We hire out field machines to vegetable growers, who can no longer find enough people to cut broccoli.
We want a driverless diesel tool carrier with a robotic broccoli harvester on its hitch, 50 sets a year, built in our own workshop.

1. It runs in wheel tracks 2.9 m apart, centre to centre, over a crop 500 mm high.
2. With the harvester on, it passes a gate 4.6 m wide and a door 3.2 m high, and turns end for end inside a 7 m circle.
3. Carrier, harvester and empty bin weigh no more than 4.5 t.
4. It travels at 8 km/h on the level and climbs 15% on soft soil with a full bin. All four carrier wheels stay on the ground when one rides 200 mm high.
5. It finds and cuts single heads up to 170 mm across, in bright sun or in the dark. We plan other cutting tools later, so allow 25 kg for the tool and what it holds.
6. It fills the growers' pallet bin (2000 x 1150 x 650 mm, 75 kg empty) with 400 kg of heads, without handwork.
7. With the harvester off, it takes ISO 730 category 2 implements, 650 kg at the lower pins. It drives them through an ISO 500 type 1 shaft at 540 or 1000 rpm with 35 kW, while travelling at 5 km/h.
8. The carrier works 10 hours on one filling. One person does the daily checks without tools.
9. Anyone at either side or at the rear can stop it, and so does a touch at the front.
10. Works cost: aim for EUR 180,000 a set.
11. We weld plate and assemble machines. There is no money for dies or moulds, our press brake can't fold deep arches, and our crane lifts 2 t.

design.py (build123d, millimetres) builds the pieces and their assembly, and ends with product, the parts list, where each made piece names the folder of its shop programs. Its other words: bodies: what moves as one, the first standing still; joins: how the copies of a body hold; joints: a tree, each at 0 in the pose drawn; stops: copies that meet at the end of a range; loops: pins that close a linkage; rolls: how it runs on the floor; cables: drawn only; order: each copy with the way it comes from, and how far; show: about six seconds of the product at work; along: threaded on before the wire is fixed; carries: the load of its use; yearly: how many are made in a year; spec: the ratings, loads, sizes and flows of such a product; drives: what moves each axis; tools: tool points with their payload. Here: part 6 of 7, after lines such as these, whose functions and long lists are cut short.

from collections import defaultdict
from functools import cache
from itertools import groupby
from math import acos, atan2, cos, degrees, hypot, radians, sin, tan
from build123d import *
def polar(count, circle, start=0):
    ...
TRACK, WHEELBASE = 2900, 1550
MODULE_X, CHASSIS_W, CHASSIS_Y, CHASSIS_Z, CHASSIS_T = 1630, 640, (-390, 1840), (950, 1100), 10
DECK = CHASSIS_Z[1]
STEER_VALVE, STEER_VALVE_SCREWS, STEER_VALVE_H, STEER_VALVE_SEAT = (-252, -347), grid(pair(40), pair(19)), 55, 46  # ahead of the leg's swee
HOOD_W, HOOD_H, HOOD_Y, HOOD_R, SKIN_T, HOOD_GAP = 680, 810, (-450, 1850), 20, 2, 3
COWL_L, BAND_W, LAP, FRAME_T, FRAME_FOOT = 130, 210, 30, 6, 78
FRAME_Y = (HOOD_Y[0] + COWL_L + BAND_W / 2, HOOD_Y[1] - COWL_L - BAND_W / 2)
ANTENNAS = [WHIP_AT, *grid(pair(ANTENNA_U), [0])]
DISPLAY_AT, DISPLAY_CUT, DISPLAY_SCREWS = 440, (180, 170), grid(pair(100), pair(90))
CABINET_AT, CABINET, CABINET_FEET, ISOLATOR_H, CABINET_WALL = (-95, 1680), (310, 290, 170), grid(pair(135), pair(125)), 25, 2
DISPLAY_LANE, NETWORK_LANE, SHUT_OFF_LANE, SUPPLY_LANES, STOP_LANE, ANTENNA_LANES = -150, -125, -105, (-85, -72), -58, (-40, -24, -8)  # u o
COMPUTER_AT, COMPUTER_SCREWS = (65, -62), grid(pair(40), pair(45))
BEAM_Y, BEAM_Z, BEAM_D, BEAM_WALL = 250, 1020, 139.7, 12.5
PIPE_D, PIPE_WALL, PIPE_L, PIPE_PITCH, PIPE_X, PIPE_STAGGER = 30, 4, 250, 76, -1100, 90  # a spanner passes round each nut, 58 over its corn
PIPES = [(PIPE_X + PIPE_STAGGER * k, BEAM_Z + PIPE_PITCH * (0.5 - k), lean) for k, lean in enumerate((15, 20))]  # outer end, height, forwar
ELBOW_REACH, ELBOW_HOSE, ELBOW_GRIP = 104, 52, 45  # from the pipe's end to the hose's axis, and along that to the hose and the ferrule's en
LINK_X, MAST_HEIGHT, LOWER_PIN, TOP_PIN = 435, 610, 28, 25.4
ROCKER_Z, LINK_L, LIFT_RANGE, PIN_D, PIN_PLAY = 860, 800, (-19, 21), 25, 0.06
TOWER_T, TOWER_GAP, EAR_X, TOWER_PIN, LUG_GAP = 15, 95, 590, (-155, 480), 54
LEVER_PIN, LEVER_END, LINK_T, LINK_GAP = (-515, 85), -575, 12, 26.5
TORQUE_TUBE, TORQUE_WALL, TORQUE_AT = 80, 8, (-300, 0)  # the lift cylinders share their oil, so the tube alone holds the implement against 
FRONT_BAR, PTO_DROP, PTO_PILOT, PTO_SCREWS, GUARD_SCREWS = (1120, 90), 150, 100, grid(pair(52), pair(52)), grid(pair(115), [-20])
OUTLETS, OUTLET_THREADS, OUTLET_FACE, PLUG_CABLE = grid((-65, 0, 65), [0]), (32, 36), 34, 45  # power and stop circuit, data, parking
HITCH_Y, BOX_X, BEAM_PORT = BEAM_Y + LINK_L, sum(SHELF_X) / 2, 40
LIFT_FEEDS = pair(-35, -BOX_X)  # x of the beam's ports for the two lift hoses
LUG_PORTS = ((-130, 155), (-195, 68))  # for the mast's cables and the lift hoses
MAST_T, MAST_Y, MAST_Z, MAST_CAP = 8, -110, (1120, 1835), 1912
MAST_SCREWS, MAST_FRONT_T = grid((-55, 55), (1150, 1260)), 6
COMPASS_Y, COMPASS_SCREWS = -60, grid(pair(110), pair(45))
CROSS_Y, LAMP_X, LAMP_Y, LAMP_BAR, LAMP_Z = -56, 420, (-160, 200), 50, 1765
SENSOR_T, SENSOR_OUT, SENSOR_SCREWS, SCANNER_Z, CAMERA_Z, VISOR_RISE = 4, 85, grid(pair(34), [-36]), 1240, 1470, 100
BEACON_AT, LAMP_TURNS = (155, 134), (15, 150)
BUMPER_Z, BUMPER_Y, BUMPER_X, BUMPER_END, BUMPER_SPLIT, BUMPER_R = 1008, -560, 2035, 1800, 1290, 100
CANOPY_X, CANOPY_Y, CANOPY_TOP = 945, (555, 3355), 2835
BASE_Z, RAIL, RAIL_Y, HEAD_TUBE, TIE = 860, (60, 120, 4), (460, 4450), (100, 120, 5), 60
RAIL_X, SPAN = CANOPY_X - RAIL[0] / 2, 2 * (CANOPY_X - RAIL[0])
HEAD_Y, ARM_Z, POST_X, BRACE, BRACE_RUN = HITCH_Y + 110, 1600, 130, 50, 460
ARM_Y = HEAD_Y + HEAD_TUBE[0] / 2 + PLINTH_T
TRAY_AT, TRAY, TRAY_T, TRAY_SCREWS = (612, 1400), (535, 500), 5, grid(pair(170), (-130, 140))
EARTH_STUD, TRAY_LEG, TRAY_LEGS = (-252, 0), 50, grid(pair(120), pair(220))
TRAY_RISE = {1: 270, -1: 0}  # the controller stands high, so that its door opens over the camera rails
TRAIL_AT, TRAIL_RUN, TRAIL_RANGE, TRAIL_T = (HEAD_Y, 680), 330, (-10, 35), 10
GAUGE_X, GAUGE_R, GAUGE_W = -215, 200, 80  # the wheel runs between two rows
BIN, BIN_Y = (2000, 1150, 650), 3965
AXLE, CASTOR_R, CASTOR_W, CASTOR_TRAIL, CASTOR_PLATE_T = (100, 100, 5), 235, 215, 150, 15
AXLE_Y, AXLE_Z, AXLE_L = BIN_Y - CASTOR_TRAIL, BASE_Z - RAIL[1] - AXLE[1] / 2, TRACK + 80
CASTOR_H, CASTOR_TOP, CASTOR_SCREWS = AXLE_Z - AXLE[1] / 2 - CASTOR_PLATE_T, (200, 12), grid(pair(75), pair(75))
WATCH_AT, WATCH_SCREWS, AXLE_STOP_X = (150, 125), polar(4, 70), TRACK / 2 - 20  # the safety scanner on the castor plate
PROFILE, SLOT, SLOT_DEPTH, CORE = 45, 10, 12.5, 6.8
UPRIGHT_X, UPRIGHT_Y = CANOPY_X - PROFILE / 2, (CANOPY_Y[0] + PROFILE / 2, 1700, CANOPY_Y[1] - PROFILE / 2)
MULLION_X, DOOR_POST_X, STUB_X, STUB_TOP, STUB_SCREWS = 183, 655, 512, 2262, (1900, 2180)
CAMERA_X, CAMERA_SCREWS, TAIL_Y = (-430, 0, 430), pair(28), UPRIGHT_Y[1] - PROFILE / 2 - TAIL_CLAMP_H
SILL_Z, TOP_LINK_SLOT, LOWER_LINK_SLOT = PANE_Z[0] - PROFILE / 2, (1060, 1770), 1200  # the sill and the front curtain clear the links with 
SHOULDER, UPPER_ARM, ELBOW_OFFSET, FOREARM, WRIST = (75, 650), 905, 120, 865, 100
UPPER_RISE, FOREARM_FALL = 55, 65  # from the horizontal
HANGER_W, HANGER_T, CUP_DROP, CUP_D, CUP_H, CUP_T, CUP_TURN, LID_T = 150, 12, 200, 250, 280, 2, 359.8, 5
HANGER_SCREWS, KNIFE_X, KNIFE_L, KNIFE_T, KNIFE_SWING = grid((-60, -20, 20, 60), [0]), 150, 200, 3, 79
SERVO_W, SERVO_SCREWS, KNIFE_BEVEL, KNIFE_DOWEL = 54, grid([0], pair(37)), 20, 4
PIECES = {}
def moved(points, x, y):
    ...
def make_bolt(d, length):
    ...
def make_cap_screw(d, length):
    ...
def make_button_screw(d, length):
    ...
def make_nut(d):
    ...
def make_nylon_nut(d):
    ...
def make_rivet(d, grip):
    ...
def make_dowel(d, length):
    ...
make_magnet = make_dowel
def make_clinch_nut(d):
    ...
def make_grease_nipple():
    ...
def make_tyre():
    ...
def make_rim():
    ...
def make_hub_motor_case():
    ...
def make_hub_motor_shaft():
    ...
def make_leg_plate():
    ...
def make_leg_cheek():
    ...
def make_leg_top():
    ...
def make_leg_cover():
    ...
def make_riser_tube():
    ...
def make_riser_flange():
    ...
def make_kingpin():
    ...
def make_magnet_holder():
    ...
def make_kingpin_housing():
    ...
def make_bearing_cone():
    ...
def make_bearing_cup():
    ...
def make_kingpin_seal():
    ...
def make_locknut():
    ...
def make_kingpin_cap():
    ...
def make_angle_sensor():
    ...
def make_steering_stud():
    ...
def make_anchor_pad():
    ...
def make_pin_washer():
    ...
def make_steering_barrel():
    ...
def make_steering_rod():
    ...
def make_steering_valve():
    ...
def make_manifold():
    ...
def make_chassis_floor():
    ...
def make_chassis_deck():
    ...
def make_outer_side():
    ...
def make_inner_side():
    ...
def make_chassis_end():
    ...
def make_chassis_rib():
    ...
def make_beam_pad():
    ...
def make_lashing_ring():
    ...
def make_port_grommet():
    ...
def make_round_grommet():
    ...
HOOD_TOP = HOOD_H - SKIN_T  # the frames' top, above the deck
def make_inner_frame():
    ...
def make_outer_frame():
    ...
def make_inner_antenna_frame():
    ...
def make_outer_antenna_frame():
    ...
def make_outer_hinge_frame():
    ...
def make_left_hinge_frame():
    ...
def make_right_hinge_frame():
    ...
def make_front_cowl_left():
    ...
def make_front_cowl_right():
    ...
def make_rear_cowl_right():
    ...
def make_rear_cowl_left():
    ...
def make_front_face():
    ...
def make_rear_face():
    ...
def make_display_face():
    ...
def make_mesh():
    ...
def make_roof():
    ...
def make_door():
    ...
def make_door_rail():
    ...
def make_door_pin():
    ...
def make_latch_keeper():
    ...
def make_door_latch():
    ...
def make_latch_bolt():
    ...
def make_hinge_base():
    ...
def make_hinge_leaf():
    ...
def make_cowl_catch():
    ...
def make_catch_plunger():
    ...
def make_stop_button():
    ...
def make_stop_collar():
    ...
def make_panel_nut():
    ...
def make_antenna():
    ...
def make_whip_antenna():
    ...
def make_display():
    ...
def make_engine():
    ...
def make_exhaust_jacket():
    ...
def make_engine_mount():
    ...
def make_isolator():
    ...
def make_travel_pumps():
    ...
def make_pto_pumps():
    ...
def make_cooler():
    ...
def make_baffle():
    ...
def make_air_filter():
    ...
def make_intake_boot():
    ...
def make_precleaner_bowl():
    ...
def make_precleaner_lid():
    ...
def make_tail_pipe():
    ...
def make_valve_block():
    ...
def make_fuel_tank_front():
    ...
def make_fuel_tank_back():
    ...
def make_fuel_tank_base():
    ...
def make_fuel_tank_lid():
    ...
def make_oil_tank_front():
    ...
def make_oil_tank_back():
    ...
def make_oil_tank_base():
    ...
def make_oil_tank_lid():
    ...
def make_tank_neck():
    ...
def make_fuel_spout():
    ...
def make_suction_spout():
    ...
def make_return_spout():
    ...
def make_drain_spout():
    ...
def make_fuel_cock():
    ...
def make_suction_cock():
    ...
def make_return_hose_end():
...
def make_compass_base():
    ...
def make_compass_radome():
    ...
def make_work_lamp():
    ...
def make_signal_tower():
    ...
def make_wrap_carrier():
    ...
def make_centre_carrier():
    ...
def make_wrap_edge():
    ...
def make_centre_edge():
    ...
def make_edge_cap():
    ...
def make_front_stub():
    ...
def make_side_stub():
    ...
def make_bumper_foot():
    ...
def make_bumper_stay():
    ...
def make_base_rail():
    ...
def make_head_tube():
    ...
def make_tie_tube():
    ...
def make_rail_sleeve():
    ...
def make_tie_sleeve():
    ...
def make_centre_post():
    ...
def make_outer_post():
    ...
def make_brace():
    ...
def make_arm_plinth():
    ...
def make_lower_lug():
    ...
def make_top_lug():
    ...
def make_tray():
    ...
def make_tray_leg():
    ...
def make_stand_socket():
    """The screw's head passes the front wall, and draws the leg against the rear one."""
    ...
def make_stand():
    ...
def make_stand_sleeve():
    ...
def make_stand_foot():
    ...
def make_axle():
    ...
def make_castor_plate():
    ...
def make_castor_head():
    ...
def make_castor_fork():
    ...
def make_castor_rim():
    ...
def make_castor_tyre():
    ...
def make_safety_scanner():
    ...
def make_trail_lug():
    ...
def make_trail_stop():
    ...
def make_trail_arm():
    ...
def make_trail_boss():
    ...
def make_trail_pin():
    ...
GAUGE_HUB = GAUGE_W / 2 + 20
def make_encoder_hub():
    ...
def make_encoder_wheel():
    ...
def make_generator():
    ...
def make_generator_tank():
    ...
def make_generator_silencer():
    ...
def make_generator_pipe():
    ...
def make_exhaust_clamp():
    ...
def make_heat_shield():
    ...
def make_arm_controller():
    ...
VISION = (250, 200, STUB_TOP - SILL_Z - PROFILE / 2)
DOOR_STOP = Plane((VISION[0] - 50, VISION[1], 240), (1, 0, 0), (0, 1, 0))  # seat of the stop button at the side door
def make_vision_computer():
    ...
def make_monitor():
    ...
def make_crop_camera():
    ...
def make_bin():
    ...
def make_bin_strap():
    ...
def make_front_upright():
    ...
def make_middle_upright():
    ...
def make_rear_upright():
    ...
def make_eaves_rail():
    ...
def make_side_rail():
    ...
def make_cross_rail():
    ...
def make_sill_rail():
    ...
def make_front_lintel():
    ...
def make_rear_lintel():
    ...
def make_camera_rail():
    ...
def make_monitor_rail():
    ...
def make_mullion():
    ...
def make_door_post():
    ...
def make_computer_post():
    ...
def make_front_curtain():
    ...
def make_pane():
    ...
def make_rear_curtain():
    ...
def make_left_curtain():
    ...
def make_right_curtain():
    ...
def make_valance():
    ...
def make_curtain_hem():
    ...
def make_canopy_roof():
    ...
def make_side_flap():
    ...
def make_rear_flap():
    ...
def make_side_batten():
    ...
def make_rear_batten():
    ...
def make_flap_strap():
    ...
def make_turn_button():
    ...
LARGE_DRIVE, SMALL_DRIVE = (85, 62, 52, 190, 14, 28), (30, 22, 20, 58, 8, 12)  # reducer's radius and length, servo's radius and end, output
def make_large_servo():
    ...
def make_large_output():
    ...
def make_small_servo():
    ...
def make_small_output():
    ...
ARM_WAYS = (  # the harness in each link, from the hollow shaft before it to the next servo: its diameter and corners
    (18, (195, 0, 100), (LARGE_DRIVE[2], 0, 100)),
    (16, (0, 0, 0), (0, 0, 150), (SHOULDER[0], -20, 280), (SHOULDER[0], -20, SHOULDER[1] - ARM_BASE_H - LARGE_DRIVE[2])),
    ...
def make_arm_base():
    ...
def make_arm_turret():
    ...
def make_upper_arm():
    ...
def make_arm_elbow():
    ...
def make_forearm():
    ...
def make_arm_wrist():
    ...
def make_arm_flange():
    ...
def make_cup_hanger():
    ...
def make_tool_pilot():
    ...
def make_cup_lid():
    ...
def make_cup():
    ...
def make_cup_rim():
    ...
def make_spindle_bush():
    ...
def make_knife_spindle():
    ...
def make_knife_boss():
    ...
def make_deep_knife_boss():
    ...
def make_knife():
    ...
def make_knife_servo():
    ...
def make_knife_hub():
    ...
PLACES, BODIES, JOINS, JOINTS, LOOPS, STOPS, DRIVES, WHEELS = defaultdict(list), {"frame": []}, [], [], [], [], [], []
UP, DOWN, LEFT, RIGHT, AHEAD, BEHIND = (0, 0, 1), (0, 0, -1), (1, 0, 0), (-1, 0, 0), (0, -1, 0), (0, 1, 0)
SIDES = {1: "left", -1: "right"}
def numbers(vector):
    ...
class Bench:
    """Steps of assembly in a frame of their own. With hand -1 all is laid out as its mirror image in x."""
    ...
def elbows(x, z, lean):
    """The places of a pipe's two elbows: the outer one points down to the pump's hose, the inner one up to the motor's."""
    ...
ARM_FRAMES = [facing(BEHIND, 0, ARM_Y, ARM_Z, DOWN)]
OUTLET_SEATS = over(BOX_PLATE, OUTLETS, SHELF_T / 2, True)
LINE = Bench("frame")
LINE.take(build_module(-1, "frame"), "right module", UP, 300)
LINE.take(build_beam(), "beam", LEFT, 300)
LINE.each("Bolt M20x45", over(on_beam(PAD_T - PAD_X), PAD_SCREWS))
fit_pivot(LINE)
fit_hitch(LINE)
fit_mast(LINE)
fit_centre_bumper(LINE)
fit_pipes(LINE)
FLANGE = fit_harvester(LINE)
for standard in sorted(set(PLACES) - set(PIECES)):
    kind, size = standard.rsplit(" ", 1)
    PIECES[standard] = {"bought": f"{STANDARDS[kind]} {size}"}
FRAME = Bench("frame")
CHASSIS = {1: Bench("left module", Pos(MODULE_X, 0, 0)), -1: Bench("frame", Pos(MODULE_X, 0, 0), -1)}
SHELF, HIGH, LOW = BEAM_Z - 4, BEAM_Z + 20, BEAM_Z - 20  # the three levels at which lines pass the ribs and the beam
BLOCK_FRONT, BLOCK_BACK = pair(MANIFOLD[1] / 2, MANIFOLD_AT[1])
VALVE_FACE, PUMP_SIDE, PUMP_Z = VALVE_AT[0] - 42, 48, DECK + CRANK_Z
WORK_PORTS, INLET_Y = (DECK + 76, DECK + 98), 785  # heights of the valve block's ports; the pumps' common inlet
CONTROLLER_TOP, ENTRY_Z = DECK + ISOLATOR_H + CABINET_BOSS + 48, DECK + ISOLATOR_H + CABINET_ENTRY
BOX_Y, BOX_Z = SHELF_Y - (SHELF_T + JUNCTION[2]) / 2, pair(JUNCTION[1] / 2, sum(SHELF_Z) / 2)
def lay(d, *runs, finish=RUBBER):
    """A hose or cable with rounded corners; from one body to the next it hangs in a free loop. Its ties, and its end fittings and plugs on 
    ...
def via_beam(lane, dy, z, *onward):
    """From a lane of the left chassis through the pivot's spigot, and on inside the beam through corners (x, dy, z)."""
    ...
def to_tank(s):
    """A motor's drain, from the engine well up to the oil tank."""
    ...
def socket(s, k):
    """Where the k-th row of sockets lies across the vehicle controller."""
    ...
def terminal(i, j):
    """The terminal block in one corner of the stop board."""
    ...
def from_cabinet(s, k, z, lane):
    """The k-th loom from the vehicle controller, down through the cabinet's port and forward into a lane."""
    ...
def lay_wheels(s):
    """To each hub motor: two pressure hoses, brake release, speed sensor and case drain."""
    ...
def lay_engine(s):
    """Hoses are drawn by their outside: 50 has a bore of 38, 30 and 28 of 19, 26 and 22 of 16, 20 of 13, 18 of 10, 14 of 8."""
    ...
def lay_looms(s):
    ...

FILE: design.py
def lay_left_module():
    left, right, (u, y) = CHASSIS[1], CHASSIS[-1], CABINET_AT
    computer, z = (u + COMPUTER_AT[0] + 6, y + COMPUTER_AT[1], CONTROLLER_TOP + 12), ENTRY_Z
    for k, (foot, lane) in enumerate(zip(moved(ANTENNAS, 0, FRAME_Y[1]), ANTENNA_LANES)):
        end = computer[0] + 12.5 * k
        lay(5, left.at((*foot, DECK + HOOD_TOP - 16), (*foot, 1850), (lane, 1510, 1800), (lane, 1510, z), (lane, 1570, z), (end, computer[1], z), (end, *computer[1:])))
    cowl, hinge = left.view(body="left rear cowl"), HOOD_Y[1] - COWL_L
    lay(8, cowl.at((85, HOOD_Y[1] - 30, DECK + DISPLAY_AT), (280, HOOD_Y[1] - 30, DECK + DISPLAY_AT), (305, hinge + 60, DECK + DISPLAY_AT + 120)),
        left.at((305, hinge - 40, DECK + DISPLAY_AT - 60), (270, 1490, 1480), (DISPLAY_LANE, 1490, 1480), (DISPLAY_LANE, 1490, z), (DISPLAY_LANE, 1570, z), (socket(1, 0), 1640, z), (socket(1, 0), 1640, CONTROLLER_TOP)))  # display, in a loop past the hinges
    lay(7, left.at((computer[0] - 25, *computer[1:]), (computer[0] - 25, computer[1], z - 15), (socket(1, 5), 1650, z - 15), (socket(1, 5), 1650, CONTROLLER_TOP)))
    for end, row in ((terminal(-1.15, -1), 1670), (terminal(1, -1), 1690), (terminal(1, 1), 1705), (terminal(-1, 1), 1750)):  # the stop loops' way on; the board's coil outputs, supply and arm contacts
        lay(7, left.at(end, (*end[:2], z - 20), (socket(1, 5), row, z - 20), (socket(1, 5), row, CONTROLLER_TOP)))
    lay(14, from_cabinet(1, 0, SHELF, -128), left.at((-128, 700, SHELF), (-168, 480, SHELF)), via_beam(-168, -29.5, SHELF, (BOX_X, -29.5, SHELF)), FRAME.at((BOX_X, BOX_Y, SHELF), (BOX_X, BOX_Y, BOX_Z[0])))
    x, gap, level, port = BOX_X - 9, SHUT_OFF_LANE, SHELF + 11, (computer[0] - 40, computer[1] - 15)  # Ethernet, between the tanks and through the pivot to the junction box's switch
    lay(7, left.at((*port, computer[2]), (*port, z - 25), (NETWORK_LANE, 1600, z - 25), (NETWORK_LANE, 1565, z), (NETWORK_LANE, 1510, z), (gap, 1475, z - 25), (gap, 1010, z - 25), (gap, 1010, 1070),
                   (-60, 940, 1070), (-60, 700, 1070), (-55, 560, level)), via_beam(-55, -31.5, level, (x, -31.5, level)), FRAME.at((x, BOX_Y + 15, level), (x, BOX_Y + 15, BOX_Z[0])))
    for y, u in ((782, 135), (818, 165)):  # travel, left: 73 L/min at 6 m/s
        lay(26, left.at((PUMP_SIDE, y, PUMP_Z), (u, y, PUMP_Z), (u, y, 1030), (u, BLOCK_BACK, 1030)))
    for y, lane, dy, u in ((900, -165, 13.5, 16), (936, -136, -13.5, 46)):  # travel, right
        lay(26, left.at((-PUMP_SIDE, y, PUMP_Z), (lane, y, PUMP_Z), (lane, y, HIGH)), via_beam(lane, dy, HIGH, (-MODULE_X - u, dy, HIGH)), right.at((u, BLOCK_FRONT, HIGH)))
    lay(8, left.at((PUMP_SIDE - 4, 850, 1260), (70, 850, 1260), (70, 850, 1100), (106, 820, 1030), (106, BLOCK_BACK, 1030)))  # brake release, left
    lay(20, left.at((32, BLOCK_BACK, 1015), (32, 810, 1015), (32, 810, PUMP_Z - 84)))  # the left motors' drain, through the pumps' case
    dip = LOW - 5  # the right motors' drain passes under the lines that cross it
    lay(20, right.at((80, BLOCK_FRONT, SHELF), (80, BEAM_Y + 17, SHELF), (-10, BEAM_Y + 17, SHELF), (-130, BEAM_Y + 17, dip)),
        via_beam(-232, 27, SHELF, (560, 27, SHELF), (470, 25, dip), (400, 17, dip))[::-1], left.at((-232, 480, SHELF), (-192, 698, SHELF), (-192, 770, SHELF)), to_tank(1))

    def low(y, z, drop, dy, end):
        """Down the engine well from this height, and through the pivot at the lowest level."""
        lane = drop - 57
        return left.at((drop, y, z), (drop, y, LOW), (drop, 700, LOW), (lane, 480, LOW)) + via_beam(lane, dy, LOW, (-MODULE_X - end, dy, LOW))

    lay(8, left.at((4 - PUMP_SIDE, 850, 1250)), low(850, 1250, -113, 1, 14), right.at((14, BLOCK_FRONT, LOW)))  # brake release, right
    for (d, drop, dy, back), z, x in zip(((20, -150, -12, 20), (18, -171, 7.5, 41)), WORK_PORTS, LIFT_FEEDS):  # lift: 40 L/min at 5 m/s, and 28 from the rod's side
        lay(d, left.at((VALVE_FACE, 966, z), (drop, 966, z), (drop, 966, SHELF), (drop, 700, SHELF), (drop - 40, 480, SHELF)),
            via_beam(drop - 40, dy, SHELF, (350, dy, SHELF), (150, back, SHELF), (x, back, SHELF)), FRAME.at((x, 140, SHELF), (x, 140, BOX_Z[0] + 18)))
    for k, z in enumerate(WORK_PORTS):  # steering
        lane, port = -28 - 14 * k, (STEER_VALVE[0], STEER_VALVE[1] - 8 + 16 * k)
        inlet = ((lane, port[1], SHELF), (*port, SHELF), (*port, CHASSIS_Z[0]))
        lay(10, left.at((VALVE_FACE, 878, z), (lane, 878, z), (lane, 878, SHELF), *inlet))
        lay(10, left.at((VALVE_FACE, 922, WORK_PORTS[1 - k])), low(922, WORK_PORTS[1 - k], 12 * k - 101, -10 - 11 * k, lane), right.at((lane, 160, LOW), (lane, 60, SHELF), *inlet))


def lay_hitch():
    right, rocker = CHASSIS[-1], Bench("lift")

    def along_beam(lane, out, z, window):
        """Out of the right chassis round the kingpin housing, along the beam over the pipes at height z, and through the towers' window."""
        corner = (-320 - lane) * tan(radians(22.5))
        return right.at((lane, 420, SHELF), (lane, 121 + corner, SHELF), (-320 - corner, out, SHELF), (-400, out, SHELF)) + FRAME.at((-1130, out, z), (-930, 155, z), (-600, 155, z), (-510, *window), (-360, *window))

    lay(14, from_cabinet(-1, 0, SHELF, -235), right.at((-235, 1250, SHELF), (-272, 1050, SHELF)), along_beam(-272, 73, 1118, (130, 1112)),
        FRAME.at((-240, 50, 1076), (BOX_X - 40, 50, 1076), (BOX_X - 40, BOX_Y + 20, 1076), (BOX_X - 40, BOX_Y + 20, BOX_Z[0])))
    for (drop, jog, lane, out, level, window), z in zip(((-171, 875, -233, 34, 1162, (140, 1172)), (-192, 885, -254, 55, 1140, (142, 1150))), WORK_PORTS):  # implement outlet: 40 L/min at 5 m/s
        lay(20, right.at((VALVE_FACE, 966, z), (drop, 966, z), (drop, 966, SHELF), (drop, jog, SHELF), (lane, jog - 95, SHELF)), along_beam(lane, out, level, window), FRAME.at((-85 - BOX_X, *window)))
    for k, (y, pipe) in enumerate(zip((880, 918), PIPES)):  # PTO, 138 L/min at 8 m/s, to and from the pipes on the beam
        outer, inner = ([(place * Pos(out, 0, ELBOW_REACH)).position for out in (ELBOW_HOSE, ELBOW_HOSE + ELBOW_GRIP + 100)] for place in elbows(*pipe))
        x, _, z = outer[1]
        lay(PIPE_D, right.at((-PUMP_SIDE, y, PUMP_Z), (-145, y, PUMP_Z), (-145, y, z)), FRAME.at((x, y - 160, z), *outer[::-1]))
        (_, y, z), elbow = inner[1], (30 - 60 * k, BEAM_Y + TORQUE_AT[0] - LINK_T / 2 - 215, ROCKER_Z - PTO_DROP + 78)
        lay(PIPE_D, FRAME.at(*inner, (-240 - 45 * k, y, z), (-190 - 60 * k, -70 - 20 * k, 1130 - 12 * k), (-130 - 60 * k, -105 - 35 * k, 1075)), rocker.at((elbow[0], -165, 890 - 6 * k), (elbow[0], -165, elbow[2]), elbow))
    level = ROCKER_Z - PTO_DROP
    lay(20, rocker.at((-56, -130, level), (-125, -130, level), (-125, -130, 860)), FRAME.at((-290, -30, 1050), (-330, 55, 1100), (-635, 50, 1100), (-635, 50, 935), (-720, 225, 935), (-1130, 235, 935), (-1220, 450, 890)),
        right.at((-192, 770, 890)), to_tank(-1))  # the PTO motor's drain
    anchor, pin = Vector(0, BEAM_Y + TOWER_PIN[0], BEAM_Z + TOWER_PIN[1]), Vector(0, BEAM_Y + LEVER_PIN[0], ROCKER_Z + LEVER_PIN[1])
    along = (pin - anchor).normalized()
    under = Vector(0, -along.Z, along.Y)
    for s, side in SIDES.items():
        barrel = Bench(f"{side} lift barrel", hand=s)
        for k, (d, station, z) in enumerate(((18, 120, 1215), (14, LIFT_PORTS[0][0], 1192))):  # 20 L/min to the piston's side of each cylinder, and 14 to the rod's
            x, port = LINK_X - 14 + 28 * k, anchor + along * station + under * 33
            y, low = 66 - 20 * k, 1096 + 3 * k
            feed = ((-190 - 25 * k, 117, 1160), (-190 - 25 * k, y - 10, 1160), (-80, y, low), (x, y, low), (x, 128, 1190)) if s > 0 else ((-85 - BOX_X, 128, z), (-x, 128, z))
            knee = port + under * ((128 - port.Y) / under.Y)
            lay(d, FRAME.at(*feed, (s * x, 128, knee.Z - 44)), barrel.at(knee - under * 44 + (x, 0, 0), port + (x, 0, 0)))
    lay(6, FRAME.at((BOX_X, BOX_Y, BOX_Z[1] + STOP_BOX - 20), (BOX_X, BOX_Y, BOX_Z[1])))  # stop button
    sensor = anchor + along * 250 + (LINK_X, 0, 0)
    lay(7, FRAME.at((BOX_X + 105, 90, 1200), (LINK_X, 90, 1200), (LINK_X, 62, 1222)), Bench("left lift barrel").at(sensor + under * 70, sensor + under * 36))  # stroke
    lay(5, FRAME.at((BOX_X + 40, BOX_Y, BOX_Z[0]), (BOX_X + 40, BOX_Y, 1090), (BOX_X + 40, 0, 1060)), rocker.at((90, -130, 860), (90, -130, level), (56, -130, level)))  # PTO speed
    lay(5, FRAME.at((BOX_X + 70, BOX_Y, BOX_Z[0]), (BOX_X + 70, BOX_Y, 1090), (560, BOX_Y, 1090), (560, 20, 1060), (EAR_X, -100, BUMPER_Z), (EAR_X, -480, BUMPER_Z + 20), (EAR_X, BUMPER_Y + 15, BUMPER_Z + 22), (EAR_X, BUMPER_Y, BUMPER_Z + 17)))


def lay_mast():
    def rising(k):
        """From the junction box through the lug, and up inside the mast."""
        dy, dz = polar(8, 38)[k]
        y, z, x = BEAM_Y + LUG_PORTS[0][0] + dy, BEAM_Z + LUG_PORTS[0][1] + dz, 4 * k - 14
        return FRAME.at((BOX_X - JUNCTION[0] / 2, y, z), (x, y, z), (x, y - 90, z + 60))

    nose = MAST_Y - MAST_FRONT_T - SENSOR_OUT
    lay(7, rising(4), FRAME.at((0, -60, SCANNER_Z + 40), (0, nose + 49.5, SCANNER_Z + 40)))
    lay(6, rising(3), FRAME.at((0, -70, 1380), (0, -70, CAMERA_Z + 40), (0, nose + 36, CAMERA_Z + 40)))
    lay(8, rising(2), FRAME.at((0, COMPASS_Y + 15, 1400), (0, COMPASS_Y + 10, MAST_CAP + MAST_FRONT_T)))
    lay(5, rising(5), FRAME.at((12, 20, 1870), (110, 20, 1870), (BEACON_AT[0], COMPASS_Y + BEACON_AT[1], 1840), (BEACON_AT[0], COMPASS_Y + BEACON_AT[1], MAST_CAP - 12)))
    for s, lanes in zip(SIDES, ((6, 7), (1, 0))):
        for k, y, inward in zip(lanes, LAMP_Y, (1, -1)):
            lane, z = -12 * inward, LAMP_Z + LAMP_BAR / 2
            lay(6, rising(k), FRAME.view(hand=s).at((20, lane, 1420), (20, lane, 1850), (130, lane, 1850), (220, lane - 30, z + 8), (LAMP_X, lane - 30, z + 8), (LAMP_X, y + 16 * inward, z + 8)))


def lay_harvester():
    works, trail = Bench("harvester"), Bench("trailing arm")
    (x, y), deck = TRAY_AT, BASE_Z + TRAY_RISE[1] + TRAY_T
    side, front, top, computer = x - 235, y - 155, deck + 420, UPRIGHT_Y[0] + VISION[1]
    for seat, (d, at, z) in zip(OUTLET_SEATS, ((25, 640, 1660), (16, 600, 1600))):  # stop circuit and CAN; position and speed
        u, v, w = (seat * Pos(0, 0, OUTLET_FACE + PLUG_CABLE)).position
        lay(d, FRAME.at((u, v, w), (u, v + 85, w), (u, v + 85, 1400)), works.at((50, 520, z), (50, 700, z), (at, 1020, deck + 120), (at, front, deck + 120)))
    lay(12, works.at((225 - x, y, 990), (-320, y, 990), (-320, HEAD_Y - 57, 875), (265, HEAD_Y - 57, 875), (265, 1290, 990), (265, 1290, deck + 60), (side, 1290, deck + 60)))  # generator
    for s, case in zip(SIDES, (side, x - 225)):  # earth, from the controller's and the generator's frame to a stud each
        stud, z = x + EARTH_STUD[0], BASE_Z + TRAY_RISE[s]
        lay(6, works.view(hand=s).at((stud, y, z + 20), (stud, y, z + 65), (case, y, z + 85)), finish="#8fb52a rubber")
    for d, at, z in ((22, 30, 1240), (14, -30, 1200)):  # motor power; encoders and brakes
        lay(d, works.at((side, ARM_Y + 100, z), (at, ARM_Y + 100, z), (at, ARM_Y + 100, ARM_Z - 205)))
    for d, at in ((10, 620), (7, 650)):
        lay(d, works.at((at, 1280, top), (at, 1280, 1700), (at, 900, 1700), (at, 900, 1850), (at, computer, 1850)))
    lay(9, works.at((700, 700, STUB_TOP), (700, 700, 2780), (700, 1500, 2780), (700, 1770, 2400), (700, 1770, 2250), (700, UPRIGHT_Y[1] + 30, 2250)))  # monitor
    for k, camera in enumerate(CAMERA_X):
        at, lane, turn = 550 + 15 * k, 290 + 15 * k, 1610 + 15 * k
        lay(8, works.at((at, computer, 1825), (at, 850, 1825), (lane, 850, 1040), (lane, turn, 1040), (camera, turn, 1040), (camera, UPRIGHT_Y[1] - 22, 1040)))
    hub = (TRAIL_AT[0] + TRAIL_RUN, GAUGE_R)
    lay(6, trail.at((GAUGE_X + GAUGE_HUB, *hub), (GAUGE_X + 95, *hub), (GAUGE_X + 80, 1290, 490)), works.at((GAUGE_X + 140, 1320, 760), (GAUGE_X + 140, 1380, 930), (GAUGE_X + 140, 1450, deck + 40), (side, 1450, deck + 40)))
    behind, inside, plate = AXLE_Y + AXLE[0] / 2 + 5, CANOPY_X - RAIL[0] - 6, CASTOR_H + CASTOR_PLATE_T
    for s, k in zip(SIDES, (0, 2)):  # from the scanners and stop buttons along the axle and the left rail
        half, (u, v) = works.view(hand=s), moved([WATCH_AT], TRACK / 2, AXLE_Y)[0]
        starts = ((8, (u - 50, v, plate + 20), (u - 110, v, plate + 20), (u - 300, behind, plate + 20)), (6, (AXLE_STOP_X, behind - 21, AXLE_Z + 70), (AXLE_STOP_X, behind + 12, AXLE_Z + 70), (AXLE_STOP_X - 90, behind, plate + 80)))
        for j, (d, *start) in enumerate(starts, k):
            z, lane, port = start[-1][2] + 5 * k, inside - 12 * j, x + 70 - 20 * j
            lay(d, half.at(*start, (RAIL_X + 120, behind, z)), works.at((lane - 60 * (s < 0), behind, z), (lane, behind + 5, 770), (lane, AXLE_Y - 150, 770), (lane, y + 400, 770), (port, y + 200, 770), (port, y + 50, 770), (port, y + 50, deck + 20)))
    button = Pos(STUB_X + PROFILE / 2, UPRIGHT_Y[0], SILL_Z + PROFILE / 2) * DOOR_STOP.location * Pos(0, STOP_BOX / 2, 30)
    lay(6, works.at(button.position, (button.position.X, button.position.Y, 1700), (button.position.X, 1280, 1700), (button.position.X, 1280, top)))
    links = [Bench(f"arm {k}" if k else "harvester", frame) for k, frame in enumerate(ARM_FRAMES)]
    for k, (d, *corners) in enumerate(ARM_WAYS):  # from servo to servo, through the hollow shafts
        end = (LARGE_DRIVE if k < 4 else SMALL_DRIVE)[3]
        shaft = links[k].view(body=links[k - 1].body).at((0, 0, -end), (0, 0, 5 - end)) if k else []
        lay(d, shaft, links[k].at(*corners))
    tool, drives = Bench("arm 6", Pos(FLANGE) * Pos(0, HANGER_T / 2, 30 - CUP_DROP)), KNIFE_X - SERVO_W / 2
    dress = links[3].at((60, ELBOW_OFFSET + 107, 80), (60, ELBOW_OFFSET + 150, 80), (180, ELBOW_OFFSET + 150, 80)) + links[4].at((104, -20, 100), (80, -20, 330), (78, -20, 440))
    lay(10, dress, tool.at((30, 70, 230), (30, 70, 0), (drives, 0, 0)))
    lay(7, tool.at((drives, -14, 0), (-drives, -14, 0)))


for hand in SIDES:
    lay_wheels(hand)
    lay_engine(hand)
    lay_looms(hand)
lay_left_module()
lay_hitch()
lay_mast()
lay_harvester()


def reach(y, z, swing=0, tip=0):
    """The arm's angles that bring its flange to (y, z), swung about axis 1, with the cup's mouth tipped to the rear."""
    run, rise, fore = y - WRIST * cos(radians(tip)) - ARM_Y - SHOULDER[1], z - WRIST * sin(radians(tip)) - ARM_Z + SHOULDER[0], hypot(FOREARM, ELBOW_OFFSET)
    span = hypot(run, rise)
    upper = atan2(rise, run) + acos((UPPER_ARM ** 2 + span ** 2 - fore ** 2) / (2 * UPPER_ARM * span))
    fall = degrees(atan2(ELBOW_OFFSET, FOREARM) - atan2(rise - UPPER_ARM * sin(upper), run - UPPER_ARM * cos(upper))) - FOREARM_FALL
    shoulder = UPPER_RISE - degrees(upper)
    return {f"arm {k + 1}": round(angle, 1) for k, angle in enumerate((swing, shoulder, shoulder - fall, 0, fall + tip, -swing))}


def hitch(angle):
    """The lift, and the top link's float that leaves the castors on the ground."""
    pin, axle = Vector(LINK_L, 0).rotate(Axis.Z, angle), Vector(BIN_Y - HITCH_Y, CASTOR_R - ROCKER_Z)
    pitch = degrees(acos(axle.Y / axle.length) - acos((axle.Y - pin.Y) / axle.length))
    mast = Vector(0, MAST_HEIGHT)
    return {"lift": angle, "top link rod": round((pin + mast.rotate(Axis.Z, pitch) - mast).length - LINK_L, 1) + 0.0}


def knives(angle):
    return {"left knife": angle, "right knife": angle}


def steer(angle):
    return {"left steering": angle, "right steering": angle}


if __name__ == "__main__":
    assembly = Compound(children=[
        *[place * make_grease_nipple() for place in PLACES["Grease nipple"]],  # Grease nipple
        *[place * make_tyre() for place in PLACES["Tyre"]],  # Tyre
        *[place * make_rim() for place in PLACES["Rim"]],  # Rim
        *[place * make_hub_motor_case() for place in PLACES["Hub motor case"]],  # Hub motor case
        *[place * make_hub_motor_shaft() for place in PLACES["Hub motor shaft"]],  # Hub motor shaft
        *[place * make_leg_plate() for place in PLACES["Leg plate"]],  # Leg plate
        *[place * make_leg_cheek() for place in PLACES["Leg cheek"]],  # Leg cheek
        *[place * make_leg_top() for place in PLACES["Leg top"]],  # Leg top
        *[place * make_leg_cover() for place in PLACES["Leg cover"]],  # Leg cover
        *[place * make_riser_tube() for place in PLACES["Riser tube"]],  # Riser tube

        *[place * make_riser_flange() for place in PLACES["Riser flange"]],  # Riser flange
        *[place * make_kingpin() for place in PLACES["Kingpin"]],  # Kingpin
        *[place * make_magnet_holder() for place in PLACES["Magnet holder"]],  # Magnet holder
        *[place * make_kingpin_housing() for place in PLACES["Kingpin housing"]],  # Kingpin housing
        *[place * make_bearing_cone() for place in PLACES["Bearing cone"]],  # Bearing cone
        *[place * make_bearing_cup() for place in PLACES["Bearing cup"]],  # Bearing cup
        *[place * make_kingpin_seal() for place in PLACES["Kingpin seal"]],  # Kingpin seal
        *[place * make_locknut() for place in PLACES["Locknut"]],  # Locknut
        *[place * make_kingpin_cap() for place in PLACES["Kingpin cap"]],  # Kingpin cap
        *[place * make_angle_sensor() for place in PLACES["Angle sensor"]],  # Angle sensor
        *[place * make_steering_stud() for place in PLACES["Steering stud"]],  # Steering stud
        *[place * make_anchor_pad() for place in PLACES["Anchor pad"]],  # Anchor pad
        *[place * make_pin_washer() for place in PLACES["Pin washer"]],  # Pin washer
        *[place * make_steering_barrel() for place in PLACES["Steering barrel"]],  # Steering barrel
        *[place * make_steering_rod() for place in PLACES["Steering rod"]],  # Steering rod
        *[place * make_steering_valve() for place in PLACES["Steering valve"]],  # Steering valve
        *[place * make_manifold() for place in PLACES["Manifold"]],  # Manifold
        *[place * make_chassis_floor() for place in PLACES["Chassis floor"]],  # Chassis floor
        *[place * make_chassis_deck() for place in PLACES["Chassis deck"]],  # Chassis deck
        *[place * make_outer_side() for place in PLACES["Outer side"]],  # Outer side
        *[place * make_inner_side() for place in PLACES["Inner side"]],  # Inner side
        *[place * make_chassis_end() for place in PLACES["Chassis end"]],  # Chassis end
        *[place * make_chassis_rib() for place in PLACES["Chassis rib"]],  # Chassis rib
        *[place * make_beam_pad() for place in PLACES["Beam pad"]],  # Beam pad
        *[place * make_lashing_ring() for place in PLACES["Lashing ring"]],  # Lashing ring
        *[place * make_port_grommet() for place in PLACES["Port grommet"]],  # Port grommet
        *[place * make_round_grommet() for place in PLACES["Round grommet"]],  # Round grommet
        *[place * make_inner_frame() for place in PLACES["Inner frame"]],  # Inner frame
        *[place * make_outer_frame() for place in PLACES["Outer frame"]],  # Outer frame
        *[place * make_inner_antenna_frame() for place in PLACES["Inner antenna frame"]],  # Inner antenna frame
        *[place * make_outer_antenna_frame() for place in PLACES["Outer antenna frame"]],  # Outer antenna frame
        *[place * make_outer_hinge_frame() for place in PLACES["Outer hinge frame"]],  # Outer hinge frame
        *[place * make_left_hinge_frame() for place in PLACES["Left hinge frame"]],  # Left hinge frame
        *[place * make_right_hinge_frame() for place in PLACES["Right hinge frame"]],  # Right hinge frame
        *[place * make_front_cowl_left() for place in PLACES["Front cowl left"]],  # Front cowl left
        *[place * make_front_cowl_right() for place in PLACES["Front cowl right"]],  # Front cowl right
        *[place * make_rear_cowl_right() for place in PLACES["Rear cowl right"]],  # Rear cowl right
        *[place * make_rear_cowl_left() for place in PLACES["Rear cowl left"]],  # Rear cowl left
        *[place * make_front_face() for place in PLACES["Front face"]],  # Front face
        *[place * make_rear_face() for place in PLACES["Rear face"]],  # Rear face
        *[place * make_display_face() for place in PLACES["Display face"]],  # Display face
        *[place * make_mesh() for place in PLACES["Mesh"]],  # Mesh
        *[place * make_roof() for place in PLACES["Roof"]],  # Roof
        *[place * make_door() for place in PLACES["Door"]],  # Door
        *[place * make_door_rail() for place in PLACES["Door rail"]],  # Door rail
        *[place * make_door_pin() for place in PLACES["Door pin"]],  # Door pin
        *[place * make_latch_keeper() for place in PLACES["Latch keeper"]],  # Latch keeper
        *[place * make_door_latch() for place in PLACES["Door latch"]],  # Door latch
        *[place * make_latch_bolt() for place in PLACES["Latch bolt"]],  # Latch bolt
        *[place * make_hinge_base() for place in PLACES["Hinge base"]],  # Hinge base
        *[place * make_hinge_leaf() for place in PLACES["Hinge leaf"]],  # Hinge leaf
        *[place * make_cowl_catch() for place in PLACES["Cowl catch"]],  # Cowl catch
        *[place * make_catch_plunger() for place in PLACES["Catch plunger"]],  # Catch plunger
        *[place * make_stop_button() for place in PLACES["Stop button"]],  # Stop button
        *[place * make_stop_collar() for place in PLACES["Stop collar"]],  # Stop collar
        *[place * make_panel_nut() for place in PLACES["Panel nut"]],  # Panel nut
        *[place * make_antenna() for place in PLACES["Antenna"]],  # Antenna
        *[place * make_whip_antenna() for place in PLACES["Whip antenna"]],  # Whip antenna
        *[place * make_display() for place in PLACES["Display"]],  # Display
        *[place * make_engine() for place in PLACES["Engine"]],  # Engine
        *[place * make_exhaust_jacket() for place in PLACES["Exhaust jacket"]],  # Exhaust jacket
        *[place * make_engine_mount() for place in PLACES["Engine mount"]],  # Engine mount
        *[place * make_isolator() for place in PLACES["Isolator"]],  # Isolator
        *[place * make_travel_pumps() for place in PLACES["Travel pumps"]],  # Travel pumps
        *[place * make_pto_pumps() for place in PLACES["PTO pumps"]],  # PTO pumps
        *[place * make_cooler() for place in PLACES["Cooler"]],  # Cooler
        *[place * make_baffle() for place in PLACES["Baffle"]],  # Baffle
        *[place * make_air_filter() for place in PLACES["Air filter"]],  # Air filter
        *[place * make_intake_boot() for place in PLACES["Intake boot"]],  # Intake boot
        *[place * make_precleaner_bowl() for place in PLACES["Precleaner bowl"]],  # Precleaner bowl
        *[place * make_precleaner_lid() for place in PLACES["Precleaner lid"]],  # Precleaner lid
        *[place * make_tail_pipe() for place in PLACES["Tail pipe"]],  # Tail pipe
        *[place * make_valve_block() for place in PLACES["Valve block"]],  # Valve block
        *[place * make_fuel_tank_front() for place in PLACES["Fuel tank front"]],  # Fuel tank front
        *[place * make_fuel_tank_back() for place in PLACES["Fuel tank back"]],  # Fuel tank back
        *[place * make_fuel_tank_base() for place in PLACES["Fuel tank base"]],  # Fuel tank base
        *[place * make_fuel_tank_lid() for place in PLACES["Fuel tank lid"]],  # Fuel tank lid
        *[place * make_oil_tank_front() for place in PLACES["Oil tank front"]],  # Oil tank front
        *[place * make_oil_tank_back() for place in PLACES["Oil tank back"]],  # Oil tank back
        *[place * make_oil_tank_base() for place in PLACES["Oil tank base"]],  # Oil tank base
        *[place * make_oil_tank_lid() for place in PLACES["Oil tank lid"]],  # Oil tank lid
        *[place * make_tank_neck() for place in PLACES["Tank neck"]],  # Tank neck
        *[place * make_fuel_spout() for place in PLACES["Fuel spout"]],  # Fuel spout
        *[place * make_suction_spout() for place in PLACES["Suction spout"]],  # Suction spout
        *[place * make_return_spout() for place in PLACES["Return spout"]],  # Return spout
        *[place * make_drain_spout() for place in PLACES["Drain spout"]],  # Drain spout
        *[place * make_fuel_cock() for place in PLACES["Fuel cock"]],  # Fuel cock
        *[place * make_suction_cock() for place in PLACES["Suction cock"]],  # Suction cock
        *[place * make_return_hose_end() for place in PLACES["Return hose end"]],  # Return hose end
        *[place * make_drain_hose_end() for place in PLACES["Drain hose end"]],  # Drain hose end
        *[place * make_drain_plug() for place in PLACES["Drain plug"]],  # Drain plug
        *[place * make_fuel_filler() for place in PLACES["Fuel filler"]],  # Fuel filler
        *[place * make_breather() for place in PLACES["Breather"]],  # Breather
        *[place * make_fuel_vent() for place in PLACES["Fuel vent"]],  # Fuel vent
        *[place * make_filter_bracket() for place in PLACES["Filter bracket"]],  # Filter bracket
        *[place * make_return_filter() for place in PLACES["Return filter"]],  # Return filter
        *[place * make_battery() for place in PLACES["Battery"]],  # Battery
        *[place * make_fuse_block() for place in PLACES["Fuse block"]],  # Fuse block
        *[place * make_battery_pad() for place in PLACES["Battery pad"]],  # Battery pad
        *[place * make_battery_tray() for place in PLACES["Battery tray"]],  # Battery tray
        *[place * make_battery_strap() for place in PLACES["Battery strap"]],  # Battery strap
        *[place * make_cabinet() for place in PLACES["Cabinet"]],  # Cabinet
        *[place * make_cabinet_lid() for place in PLACES["Cabinet lid"]],  # Cabinet lid
        *[place * make_loom_grommet() for place in PLACES["Loom grommet"]],  # Loom grommet
        *[place * make_left_entry_plate() for place in PLACES["Left entry plate"]],  # Left entry plate
        *[place * make_right_entry_plate() for place in PLACES["Right entry plate"]],  # Right entry plate
        *[place * make_vehicle_controller() for place in PLACES["Vehicle controller"]],  # Vehicle controller
        *[place * make_navigation_computer() for place in PLACES["Navigation computer"]],  # Navigation computer
        *[place * make_contactor_pair() for place in PLACES["Contactor pair"]],  # Contactor pair
        *[place * make_stop_board() for place in PLACES["Stop board"]],  # Stop board
        *[place * make_beam_tube() for place in PLACES["Beam tube"]],  # Beam tube
        *[place * make_beam_grommet() for place in PLACES["Beam grommet"]],  # Beam grommet
        *[place * make_pto_pipe() for place in PLACES["PTO pipe"]],  # PTO pipe
        *[place * make_pipe_clamp() for place in PLACES["Pipe clamp"]],  # Pipe clamp
        *[place * make_clamp_pad() for place in PLACES["Clamp pad"]],  # Clamp pad
        *[place * make_pipe_elbow() for place in PLACES["Pipe elbow"]],  # Pipe elbow
        *[place * make_beam_flange() for place in PLACES["Beam flange"]],  # Beam flange
        *[place * make_pivot_spigot() for place in PLACES["Pivot spigot"]],  # Pivot spigot
        *[place * make_pivot_sleeve() for place in PLACES["Pivot sleeve"]],  # Pivot sleeve
        *[place * make_pivot_bush() for place in PLACES["Pivot bush"]],  # Pivot bush
        *[place * make_thrust_washer() for place in PLACES["Thrust washer"]],  # Thrust washer
        *[place * make_swivel_flange() for place in PLACES["Swivel flange"]],  # Swivel flange
        *[place * make_keeper_spacer() for place in PLACES["Keeper spacer"]],  # Keeper spacer
        *[place * make_keeper() for place in PLACES["Keeper"]],  # Keeper
        *[place * make_tower() for place in PLACES["Tower"]],  # Tower
        *[place * make_ear() for place in PLACES["Ear"]],  # Ear
        *[place * make_mast_lug() for place in PLACES["Mast lug"]],  # Mast lug
        *[place * make_box_plate() for place in PLACES["Box plate"]],  # Box plate
        *[place * make_junction_box() for place in PLACES["Junction box"]],  # Junction box
        *[place * make_implement_socket() for place in PLACES["Implement socket"]],  # Implement socket
        *[place * make_link_plug() for place in PLACES["Link plug"]],  # Link plug
        *[place * make_bridging_plug() for place in PLACES["Bridging plug"]],  # Bridging plug
        *[place * make_stop_box() for place in PLACES["Stop box"]],  # Stop box
        *[place * make_hitch_valve() for place in PLACES["Hitch valve"]],  # Hitch valve
        *[place * make_link_plate() for place in PLACES["Link plate"]],  # Link plate
        *[place * make_lower_link() for place in PLACES["Lower link"]],  # Lower link
        *[place * make_rocker_boss() for place in PLACES["Rocker boss"]],  # Rocker boss
        *[place * make_rocker_bush() for place in PLACES["Rocker bush"]],  # Rocker bush
        *[place * make_ear_spacer() for place in PLACES["Ear spacer"]],  # Ear spacer
        *[place * make_torque_tube() for place in PLACES["Torque tube"]],  # Torque tube
        *[place * make_front_bar() for place in PLACES["Front bar"]],  # Front bar
        *[place * make_ball_end() for place in PLACES["Ball end"]],  # Ball end
        *[place * make_top_link() for place in PLACES["Top link"]],  # Top link
        *[place * make_top_link_rod() for place in PLACES["Top link rod"]],  # Top link rod
        *[place * make_lift_barrel() for place in PLACES["Lift barrel"]],  # Lift barrel
        *[place * make_lift_pipe() for place in PLACES["Lift pipe"]],  # Lift pipe
        *[place * make_lift_rod() for place in PLACES["Lift rod"]],  # Lift rod
        *[place * make_rocker_pin() for place in PLACES["Rocker pin"]],  # Rocker pin
        *[place * make_tower_pin() for place in PLACES["Tower pin"]],  # Tower pin
        *[place * make_lever_pin() for place in PLACES["Lever pin"]],  # Lever pin
        *[place * make_top_pin() for place in PLACES["Top pin"]],  # Top pin
        *[place * make_lower_pin() for place in PLACES["Lower pin"]],  # Lower pin
        *[place * make_pto_plate() for place in PLACES["PTO plate"]],  # PTO plate
        *[place * make_pto_motor() for place in PLACES["PTO motor"]],  # PTO motor
        *[place * make_pto_elbows() for place in PLACES["PTO elbows"]],  # PTO elbows
        *[place * make_pto_shaft() for place in PLACES["PTO shaft"]],  # PTO shaft
        *[place * make_pto_guard() for place in PLACES["PTO guard"]],  # PTO guard
        *[place * make_mast_side() for place in PLACES["Mast side"]],  # Mast side
        *[place * make_mast_shim() for place in PLACES["Mast shim"]],  # Mast shim
        *[place * make_mast_front() for place in PLACES["Mast front"]],  # Mast front
        *[place * make_mast_top() for place in PLACES["Mast top"]],  # Mast top
        *[place * make_mast_arm() for place in PLACES["Mast arm"]],  # Mast arm
        *[place * make_lamp_bar() for place in PLACES["Lamp bar"]],  # Lamp bar
        *[place * make_sensor_shelf() for place in PLACES["Sensor shelf"]],  # Sensor shelf
        *[place * make_scanner() for place in PLACES["Scanner"]],  # Scanner
        *[place * make_camera() for place in PLACES["Camera"]],  # Camera
        *[place * make_compass_base() for place in PLACES["Compass base"]],  # Compass base
        *[place * make_compass_radome() for place in PLACES["Compass radome"]],  # Compass radome
        *[place * make_work_lamp() for place in PLACES["Work lamp"]],  # Work lamp
        *[place * make_signal_tower() for place in PLACES["Signal tower"]],  # Signal tower
        *[place * make_wrap_carrier() for place in PLACES["Wrap carrier"]],  # Wrap carrier
        *[place * make_centre_carrier() for place in PLACES["Centre carrier"]],  # Centre carrier
        *[place * make_wrap_edge() for place in PLACES["Wrap edge"]],  # Wrap edge
        *[place * make_centre_edge() for place in PLACES["Centre edge"]],  # Centre edge
        *[place * make_edge_cap() for place in PLACES["Edge cap"]],  # Edge cap
        *[place * make_front_stub() for place in PLACES["Front stub"]],  # Front stub
        *[place * make_side_stub() for place in PLACES["Side stub"]],  # Side stub
        *[place * make_bumper_foot() for place in PLACES["Bumper foot"]],  # Bumper foot
        *[place * make_bumper_stay() for place in PLACES["Bumper stay"]],  # Bumper stay
        *[place * make_base_rail() for place in PLACES["Base rail"]],  # Base rail
        *[place * make_head_tube() for place in PLACES["Head tube"]],  # Head tube
        *[place * make_tie_tube() for place in PLACES["Tie tube"]],  # Tie tube
        *[place * make_rail_sleeve() for place in PLACES["Rail sleeve"]],  # Rail sleeve
        *[place * make_tie_sleeve() for place in PLACES["Tie sleeve"]],  # Tie sleeve
        *[place * make_centre_post() for place in PLACES["Centre post"]],  # Centre post
        *[place * make_outer_post() for place in PLACES["Outer post"]],  # Outer post
        *[place * make_brace() for place in PLACES["Brace"]],  # Brace
        *[place * make_arm_plinth() for place in PLACES["Arm plinth"]],  # Arm plinth
        *[place * make_lower_lug() for place in PLACES["Lower lug"]],  # Lower lug
        *[place * make_top_lug() for place in PLACES["Top lug"]],  # Top lug
        *[place * make_tray() for place in PLACES["Tray"]],  # Tray
        *[place * make_tray_leg() for place in PLACES["Tray leg"]],  # Tray leg
        *[place * make_stand_socket() for place in PLACES["Stand socket"]],  # Stand socket
        *[place * make_stand() for place in PLACES["Stand"]],  # Stand
        *[place * make_stand_sleeve() for place in PLACES["Stand sleeve"]],  # Stand sleeve
        *[place * make_stand_foot() for place in PLACES["Stand foot"]],  # Stand foot
        *[place * make_axle() for place in PLACES["Axle"]],  # Axle
        *[place * make_castor_plate() for place in PLACES["Castor plate"]],  # Castor plate
        *[place * make_castor_head() for place in PLACES["Castor head"]],  # Castor head
        *[place * make_castor_fork() for place in PLACES["Castor fork"]],  # Castor fork
        *[place * make_castor_rim() for place in PLACES["Castor rim"]],  # Castor rim
        *[place * make_castor_tyre() for place in PLACES["Castor tyre"]],  # Castor tyre
        *[place * make_safety_scanner() for place in PLACES["Safety scanner"]],  # Safety scanner
        *[place * make_trail_lug() for place in PLACES["Trail lug"]],  # Trail lug
        *[place * make_trail_stop() for place in PLACES["Trail stop"]],  # Trail stop
        *[place * make_trail_arm() for place in PLACES["Trail arm"]],  # Trail arm
        *[place * make_trail_boss() for place in PLACES["Trail boss"]],  # Trail boss
        *[place * make_trail_pin() for place in PLACES["Trail pin"]],  # Trail pin
        *[place * make_encoder_hub() for place in PLACES["Encoder hub"]],  # Encoder hub
        *[place * make_encoder_wheel() for place in PLACES["Encoder wheel"]],  # Encoder wheel
        *[place * make_generator() for place in PLACES["Generator"]],  # Generator
        *[place * make_generator_tank() for place in PLACES["Generator tank"]],  # Generator tank
        *[place * make_generator_silencer() for place in PLACES["Generator silencer"]],  # Generator silencer
        *[place * make_generator_pipe() for place in PLACES["Generator pipe"]],  # Generator pipe
        *[place * make_exhaust_clamp() for place in PLACES["Exhaust clamp"]],  # Exhaust clamp
        *[place * make_heat_shield() for place in PLACES["Heat shield"]],  # Heat shield
        *[place * make_arm_controller() for place in PLACES["Arm controller"]],  # Arm controller
        *[place * make_vision_computer() for place in PLACES["Vision computer"]],  # Vision computer
        *[place * make_monitor() for place in PLACES["Monitor"]],  # Monitor
        *[place * make_crop_camera() for place in PLACES["Crop camera"]],  # Crop camera
        *[place * make_bin() for place in PLACES["Bin"]],  # Bin
        *[place * make_bin_strap() for place in PLACES["Bin strap"]],  # Bin strap
        *[place * make_front_upright() for place in PLACES["Front upright"]],  # Front upright
        *[place * make_middle_upright() for place in PLACES["Middle upright"]],  # Middle upright
        *[place * make_rear_upright() for place in PLACES["Rear upright"]],  # Rear upright
        *[place * make_eaves_rail() for place in PLACES["Eaves rail"]],  # Eaves rail
        *[place * make_side_rail() for place in PLACES["Side rail"]],  # Side rail
        *[place * make_cross_rail() for place in PLACES["Cross rail"]],  # Cross rail
        *[place * make_sill_rail() for place in PLACES["Sill rail"]],  # Sill rail
        *[place * make_front_lintel() for place in PLACES["Front lintel"]],  # Front lintel
        *[place * make_rear_lintel() for place in PLACES["Rear lintel"]],  # Rear lintel
        *[place * make_camera_rail() for place in PLACES["Camera rail"]],  # Camera rail
        *[place * make_monitor_rail() for place in PLACES["Monitor rail"]],  # Monitor rail
        *[place * make_mullion() for place in PLACES["Mullion"]],  # Mullion
        *[place * make_door_post() for place in PLACES["Door post"]],  # Door post
        *[place * make_computer_post() for place in PLACES["Computer post"]],  # Computer post
        *[place * make_front_curtain() for place in PLACES["Front curtain"]],  # Front curtain
        *[place * make_pane() for place in PLACES["Pane"]],  # Pane
        *[place * make_rear_curtain() for place in PLACES["Rear curtain"]],  # Rear curtain
        *[place * make_left_curtain() for place in PLACES["Left curtain"]],  # Left curtain
        *[place * make_right_curtain() for place in PLACES["Right curtain"]],  # Right curtain
        *[place * make_valance() for place in PLACES["Valance"]],  # Valance
        *[place * make_curtain_hem() for place in PLACES["Curtain hem"]],  # Curtain hem
        *[place * make_canopy_roof() for place in PLACES["Canopy roof"]],  # Canopy roof
        *[place * make_side_flap() for place in PLACES["Side flap"]],  # Side flap
        *[place * make_rear_flap() for place in PLACES["Rear flap"]],  # Rear flap
        *[place * make_side_batten() for place in PLACES["Side batten"]],  # Side batten
        *[place * make_rear_batten() for place in PLACES["Rear batten"]],  # Rear batten
        *[place * make_flap_strap() for place in PLACES["Flap strap"]],  # Flap strap
        *[place * make_turn_button() for place in PLACES["Turn button"]],  # Turn button
        *[place * make_large_servo() for place in PLACES["Large servo"]],  # Large servo
        *[place * make_large_output() for place in PLACES["Large output"]],  # Large output
        *[place * make_small_servo() for place in PLACES["Small servo"]],  # Small servo
        *[place * make_small_output() for place in PLACES["Small output"]],  # Small output
        *[place * make_arm_base() for place in PLACES["Arm base"]],  # Arm base
        *[place * make_arm_turret() for place in PLACES["Arm turret"]],  # Arm turret
        *[place * make_upper_arm() for place in PLACES["Upper arm"]],  # Upper arm
        *[place * make_arm_elbow() for place in PLACES["Arm elbow"]],  # Arm elbow
        *[place * make_forearm() for place in PLACES["Forearm"]],  # Forearm
        *[place * make_arm_wrist() for place in PLACES["Arm wrist"]],  # Arm wrist
        *[place * make_arm_flange() for place in PLACES["Arm flange"]],  # Arm flange
        *[place * make_cup_hanger() for place in PLACES["Cup hanger"]],  # Cup hanger
        *[place * make_tool_pilot() for place in PLACES["Tool pilot"]],  # Tool pilot
        *[place * make_cup_lid() for place in PLACES["Cup lid"]],  # Cup lid
        *[place * make_cup() for place in PLACES["Cup"]],  # Cup
        *[place * make_cup_rim() for place in PLACES["Cup rim"]],  # Cup rim
        *[place * make_spindle_bush() for place in PLACES["Spindle bush"]],  # Spindle bush
        *[place * make_knife_spindle() for place in PLACES["Knife spindle"]],  # Knife spindle
        *[place * make_knife_boss() for place in PLACES["Knife boss"]],  # Knife boss
        *[place * make_deep_knife_boss() for place in PLACES["Deep knife boss"]],  # Deep knife boss
        *[place * make_knife() for place in PLACES["Knife"]],  # Knife
        *[place * make_knife_servo() for place in PLACES["Knife servo"]],  # Knife servo
        *[place * make_knife_hub() for place in PLACES["Knife hub"]],  # Knife hub
        *[place * make_bolt(10, 16) for place in PLACES["Bolt M10x16"]],  # Bolt M10x16
        *[place * make_bolt(10, 20) for place in PLACES["Bolt M10x20"]],  # Bolt M10x20
        *[place * make_bolt(10, 25) for place in PLACES["Bolt M10x25"]],  # Bolt M10x25
        *[place * make_bolt(10, 70) for place in PLACES["Bolt M10x70"]],  # Bolt M10x70
        *[place * make_bolt(12, 25) for place in PLACES["Bolt M12x25"]],  # Bolt M12x25
        *[place * make_bolt(12, 45) for place in PLACES["Bolt M12x45"]],  # Bolt M12x45
        *[place * make_bolt(20, 100) for place in PLACES["Bolt M20x100"]],  # Bolt M20x100
        *[place * make_bolt(20, 30) for place in PLACES["Bolt M20x30"]],  # Bolt M20x30
        *[place * make_bolt(20, 45) for place in PLACES["Bolt M20x45"]],  # Bolt M20x45
        *[place * make_bolt(8, 16) for place in PLACES["Bolt M8x16"]],  # Bolt M8x16
        *[place * make_bolt(8, 20) for place in PLACES["Bolt M8x20"]],  # Bolt M8x20
        *[place * make_bolt(8, 25) for place in PLACES["Bolt M8x25"]],  # Bolt M8x25
        *[place * make_button_screw(5, 10) for place in PLACES["Button screw M5x10"]],  # Button screw M5x10
        *[place * make_button_screw(5, 8) for place in PLACES["Button screw M5x8"]],  # Button screw M5x8
        *[place * make_button_screw(6, 12) for place in PLACES["Button screw M6x12"]],  # Button screw M6x12
        *[place * make_button_screw(6, 8) for place in PLACES["Button screw M6x8"]],  # Button screw M6x8
        *[place * make_cap_screw(12, 30) for place in PLACES["Cap screw M12x30"]],  # Cap screw M12x30
        *[place * make_cap_screw(12, 40) for place in PLACES["Cap screw M12x40"]],  # Cap screw M12x40
        *[place * make_cap_screw(12, 70) for place in PLACES["Cap screw M12x70"]],  # Cap screw M12x70
        *[place * make_cap_screw(16, 40) for place in PLACES["Cap screw M16x40"]],  # Cap screw M16x40
        *[place * make_cap_screw(16, 45) for place in PLACES["Cap screw M16x45"]],  # Cap screw M16x45
        *[place * make_cap_screw(3, 8) for place in PLACES["Cap screw M3x8"]],  # Cap screw M3x8
        *[place * make_cap_screw(5, 10) for place in PLACES["Cap screw M5x10"]],  # Cap screw M5x10
        *[place * make_cap_screw(5, 12) for place in PLACES["Cap screw M5x12"]],  # Cap screw M5x12
        *[place * make_cap_screw(5, 16) for place in PLACES["Cap screw M5x16"]],  # Cap screw M5x16
        *[place * make_cap_screw(5, 25) for place in PLACES["Cap screw M5x25"]],  # Cap screw M5x25
        *[place * make_cap_screw(6, 10) for place in PLACES["Cap screw M6x10"]],  # Cap screw M6x10
        *[place * make_cap_screw(6, 12) for place in PLACES["Cap screw M6x12"]],  # Cap screw M6x12
        *[place * make_cap_screw(6, 16) for place in PLACES["Cap screw M6x16"]],  # Cap screw M6x16
        *[place * make_cap_screw(6, 20) for place in PLACES["Cap screw M6x20"]],  # Cap screw M6x20
        *[place * make_cap_screw(6, 25) for place in PLACES["Cap screw M6x25"]],  # Cap screw M6x25
        *[place * make_cap_screw(8, 140) for place in PLACES["Cap screw M8x140"]],  # Cap screw M8x140
        *[place * make_cap_screw(8, 16) for place in PLACES["Cap screw M8x16"]],  # Cap screw M8x16
        *[place * make_cap_screw(8, 20) for place in PLACES["Cap screw M8x20"]],  # Cap screw M8x20
        *[place * make_cap_screw(8, 50) for place in PLACES["Cap screw M8x50"]],  # Cap screw M8x50
        *[place * make_cap_screw(8, 55) for place in PLACES["Cap screw M8x55"]],  # Cap screw M8x55
        *[place * make_cap_screw(8, 80) for place in PLACES["Cap screw M8x80"]],  # Cap screw M8x80
        *[place * make_clinch_nut(5) for place in PLACES["Clinch nut M5"]],  # Clinch nut M5
        *[place * make_dowel(25, 50) for place in PLACES["Dowel 25x50"]],  # Dowel 25x50
        *[place * make_dowel(4, 10) for place in PLACES["Dowel 4x10"]],  # Dowel 4x10
        *[place * make_dowel(5, 26) for place in PLACES["Dowel 5x26"]],  # Dowel 5x26
        *[place * make_dowel(6, 20) for place in PLACES["Dowel 6x20"]],  # Dowel 6x20
        *[place * make_magnet(10, 4) for place in PLACES["Magnet 10x4"]],  # Magnet 10x4
        *[place * make_nut(16) for place in PLACES["Nut M16"]],  # Nut M16
        *[place * make_nylon_nut(10) for place in PLACES["Nylon nut M10"]],  # Nylon nut M10
        *[place * make_nylon_nut(12) for place in PLACES["Nylon nut M12"]],  # Nylon nut M12
        *[place * make_nylon_nut(8) for place in PLACES["Nylon nut M8"]],  # Nylon nut M8
        *[place * make_rivet(4, 3.5) for place in PLACES["Rivet 4x3.5"]],  # Rivet 4x3.5
    ])

product = {
    "name": "Field tool carrier with broccoli harvester",
    "yearly": 50,
    "pieces": PIECES,
    "bodies": BODIES,
    "joins": JOINS,
    "joints": JOINTS,
    "stops": STOPS,
    "loops": LOOPS,
    "drives": DRIVES,
    "tools": [{"on": "Arm flange-1", "at": numbers(FLANGE), "payload_kg": 25}],
    "rolls": {"along": list(AHEAD), "wheels": WHEELS},
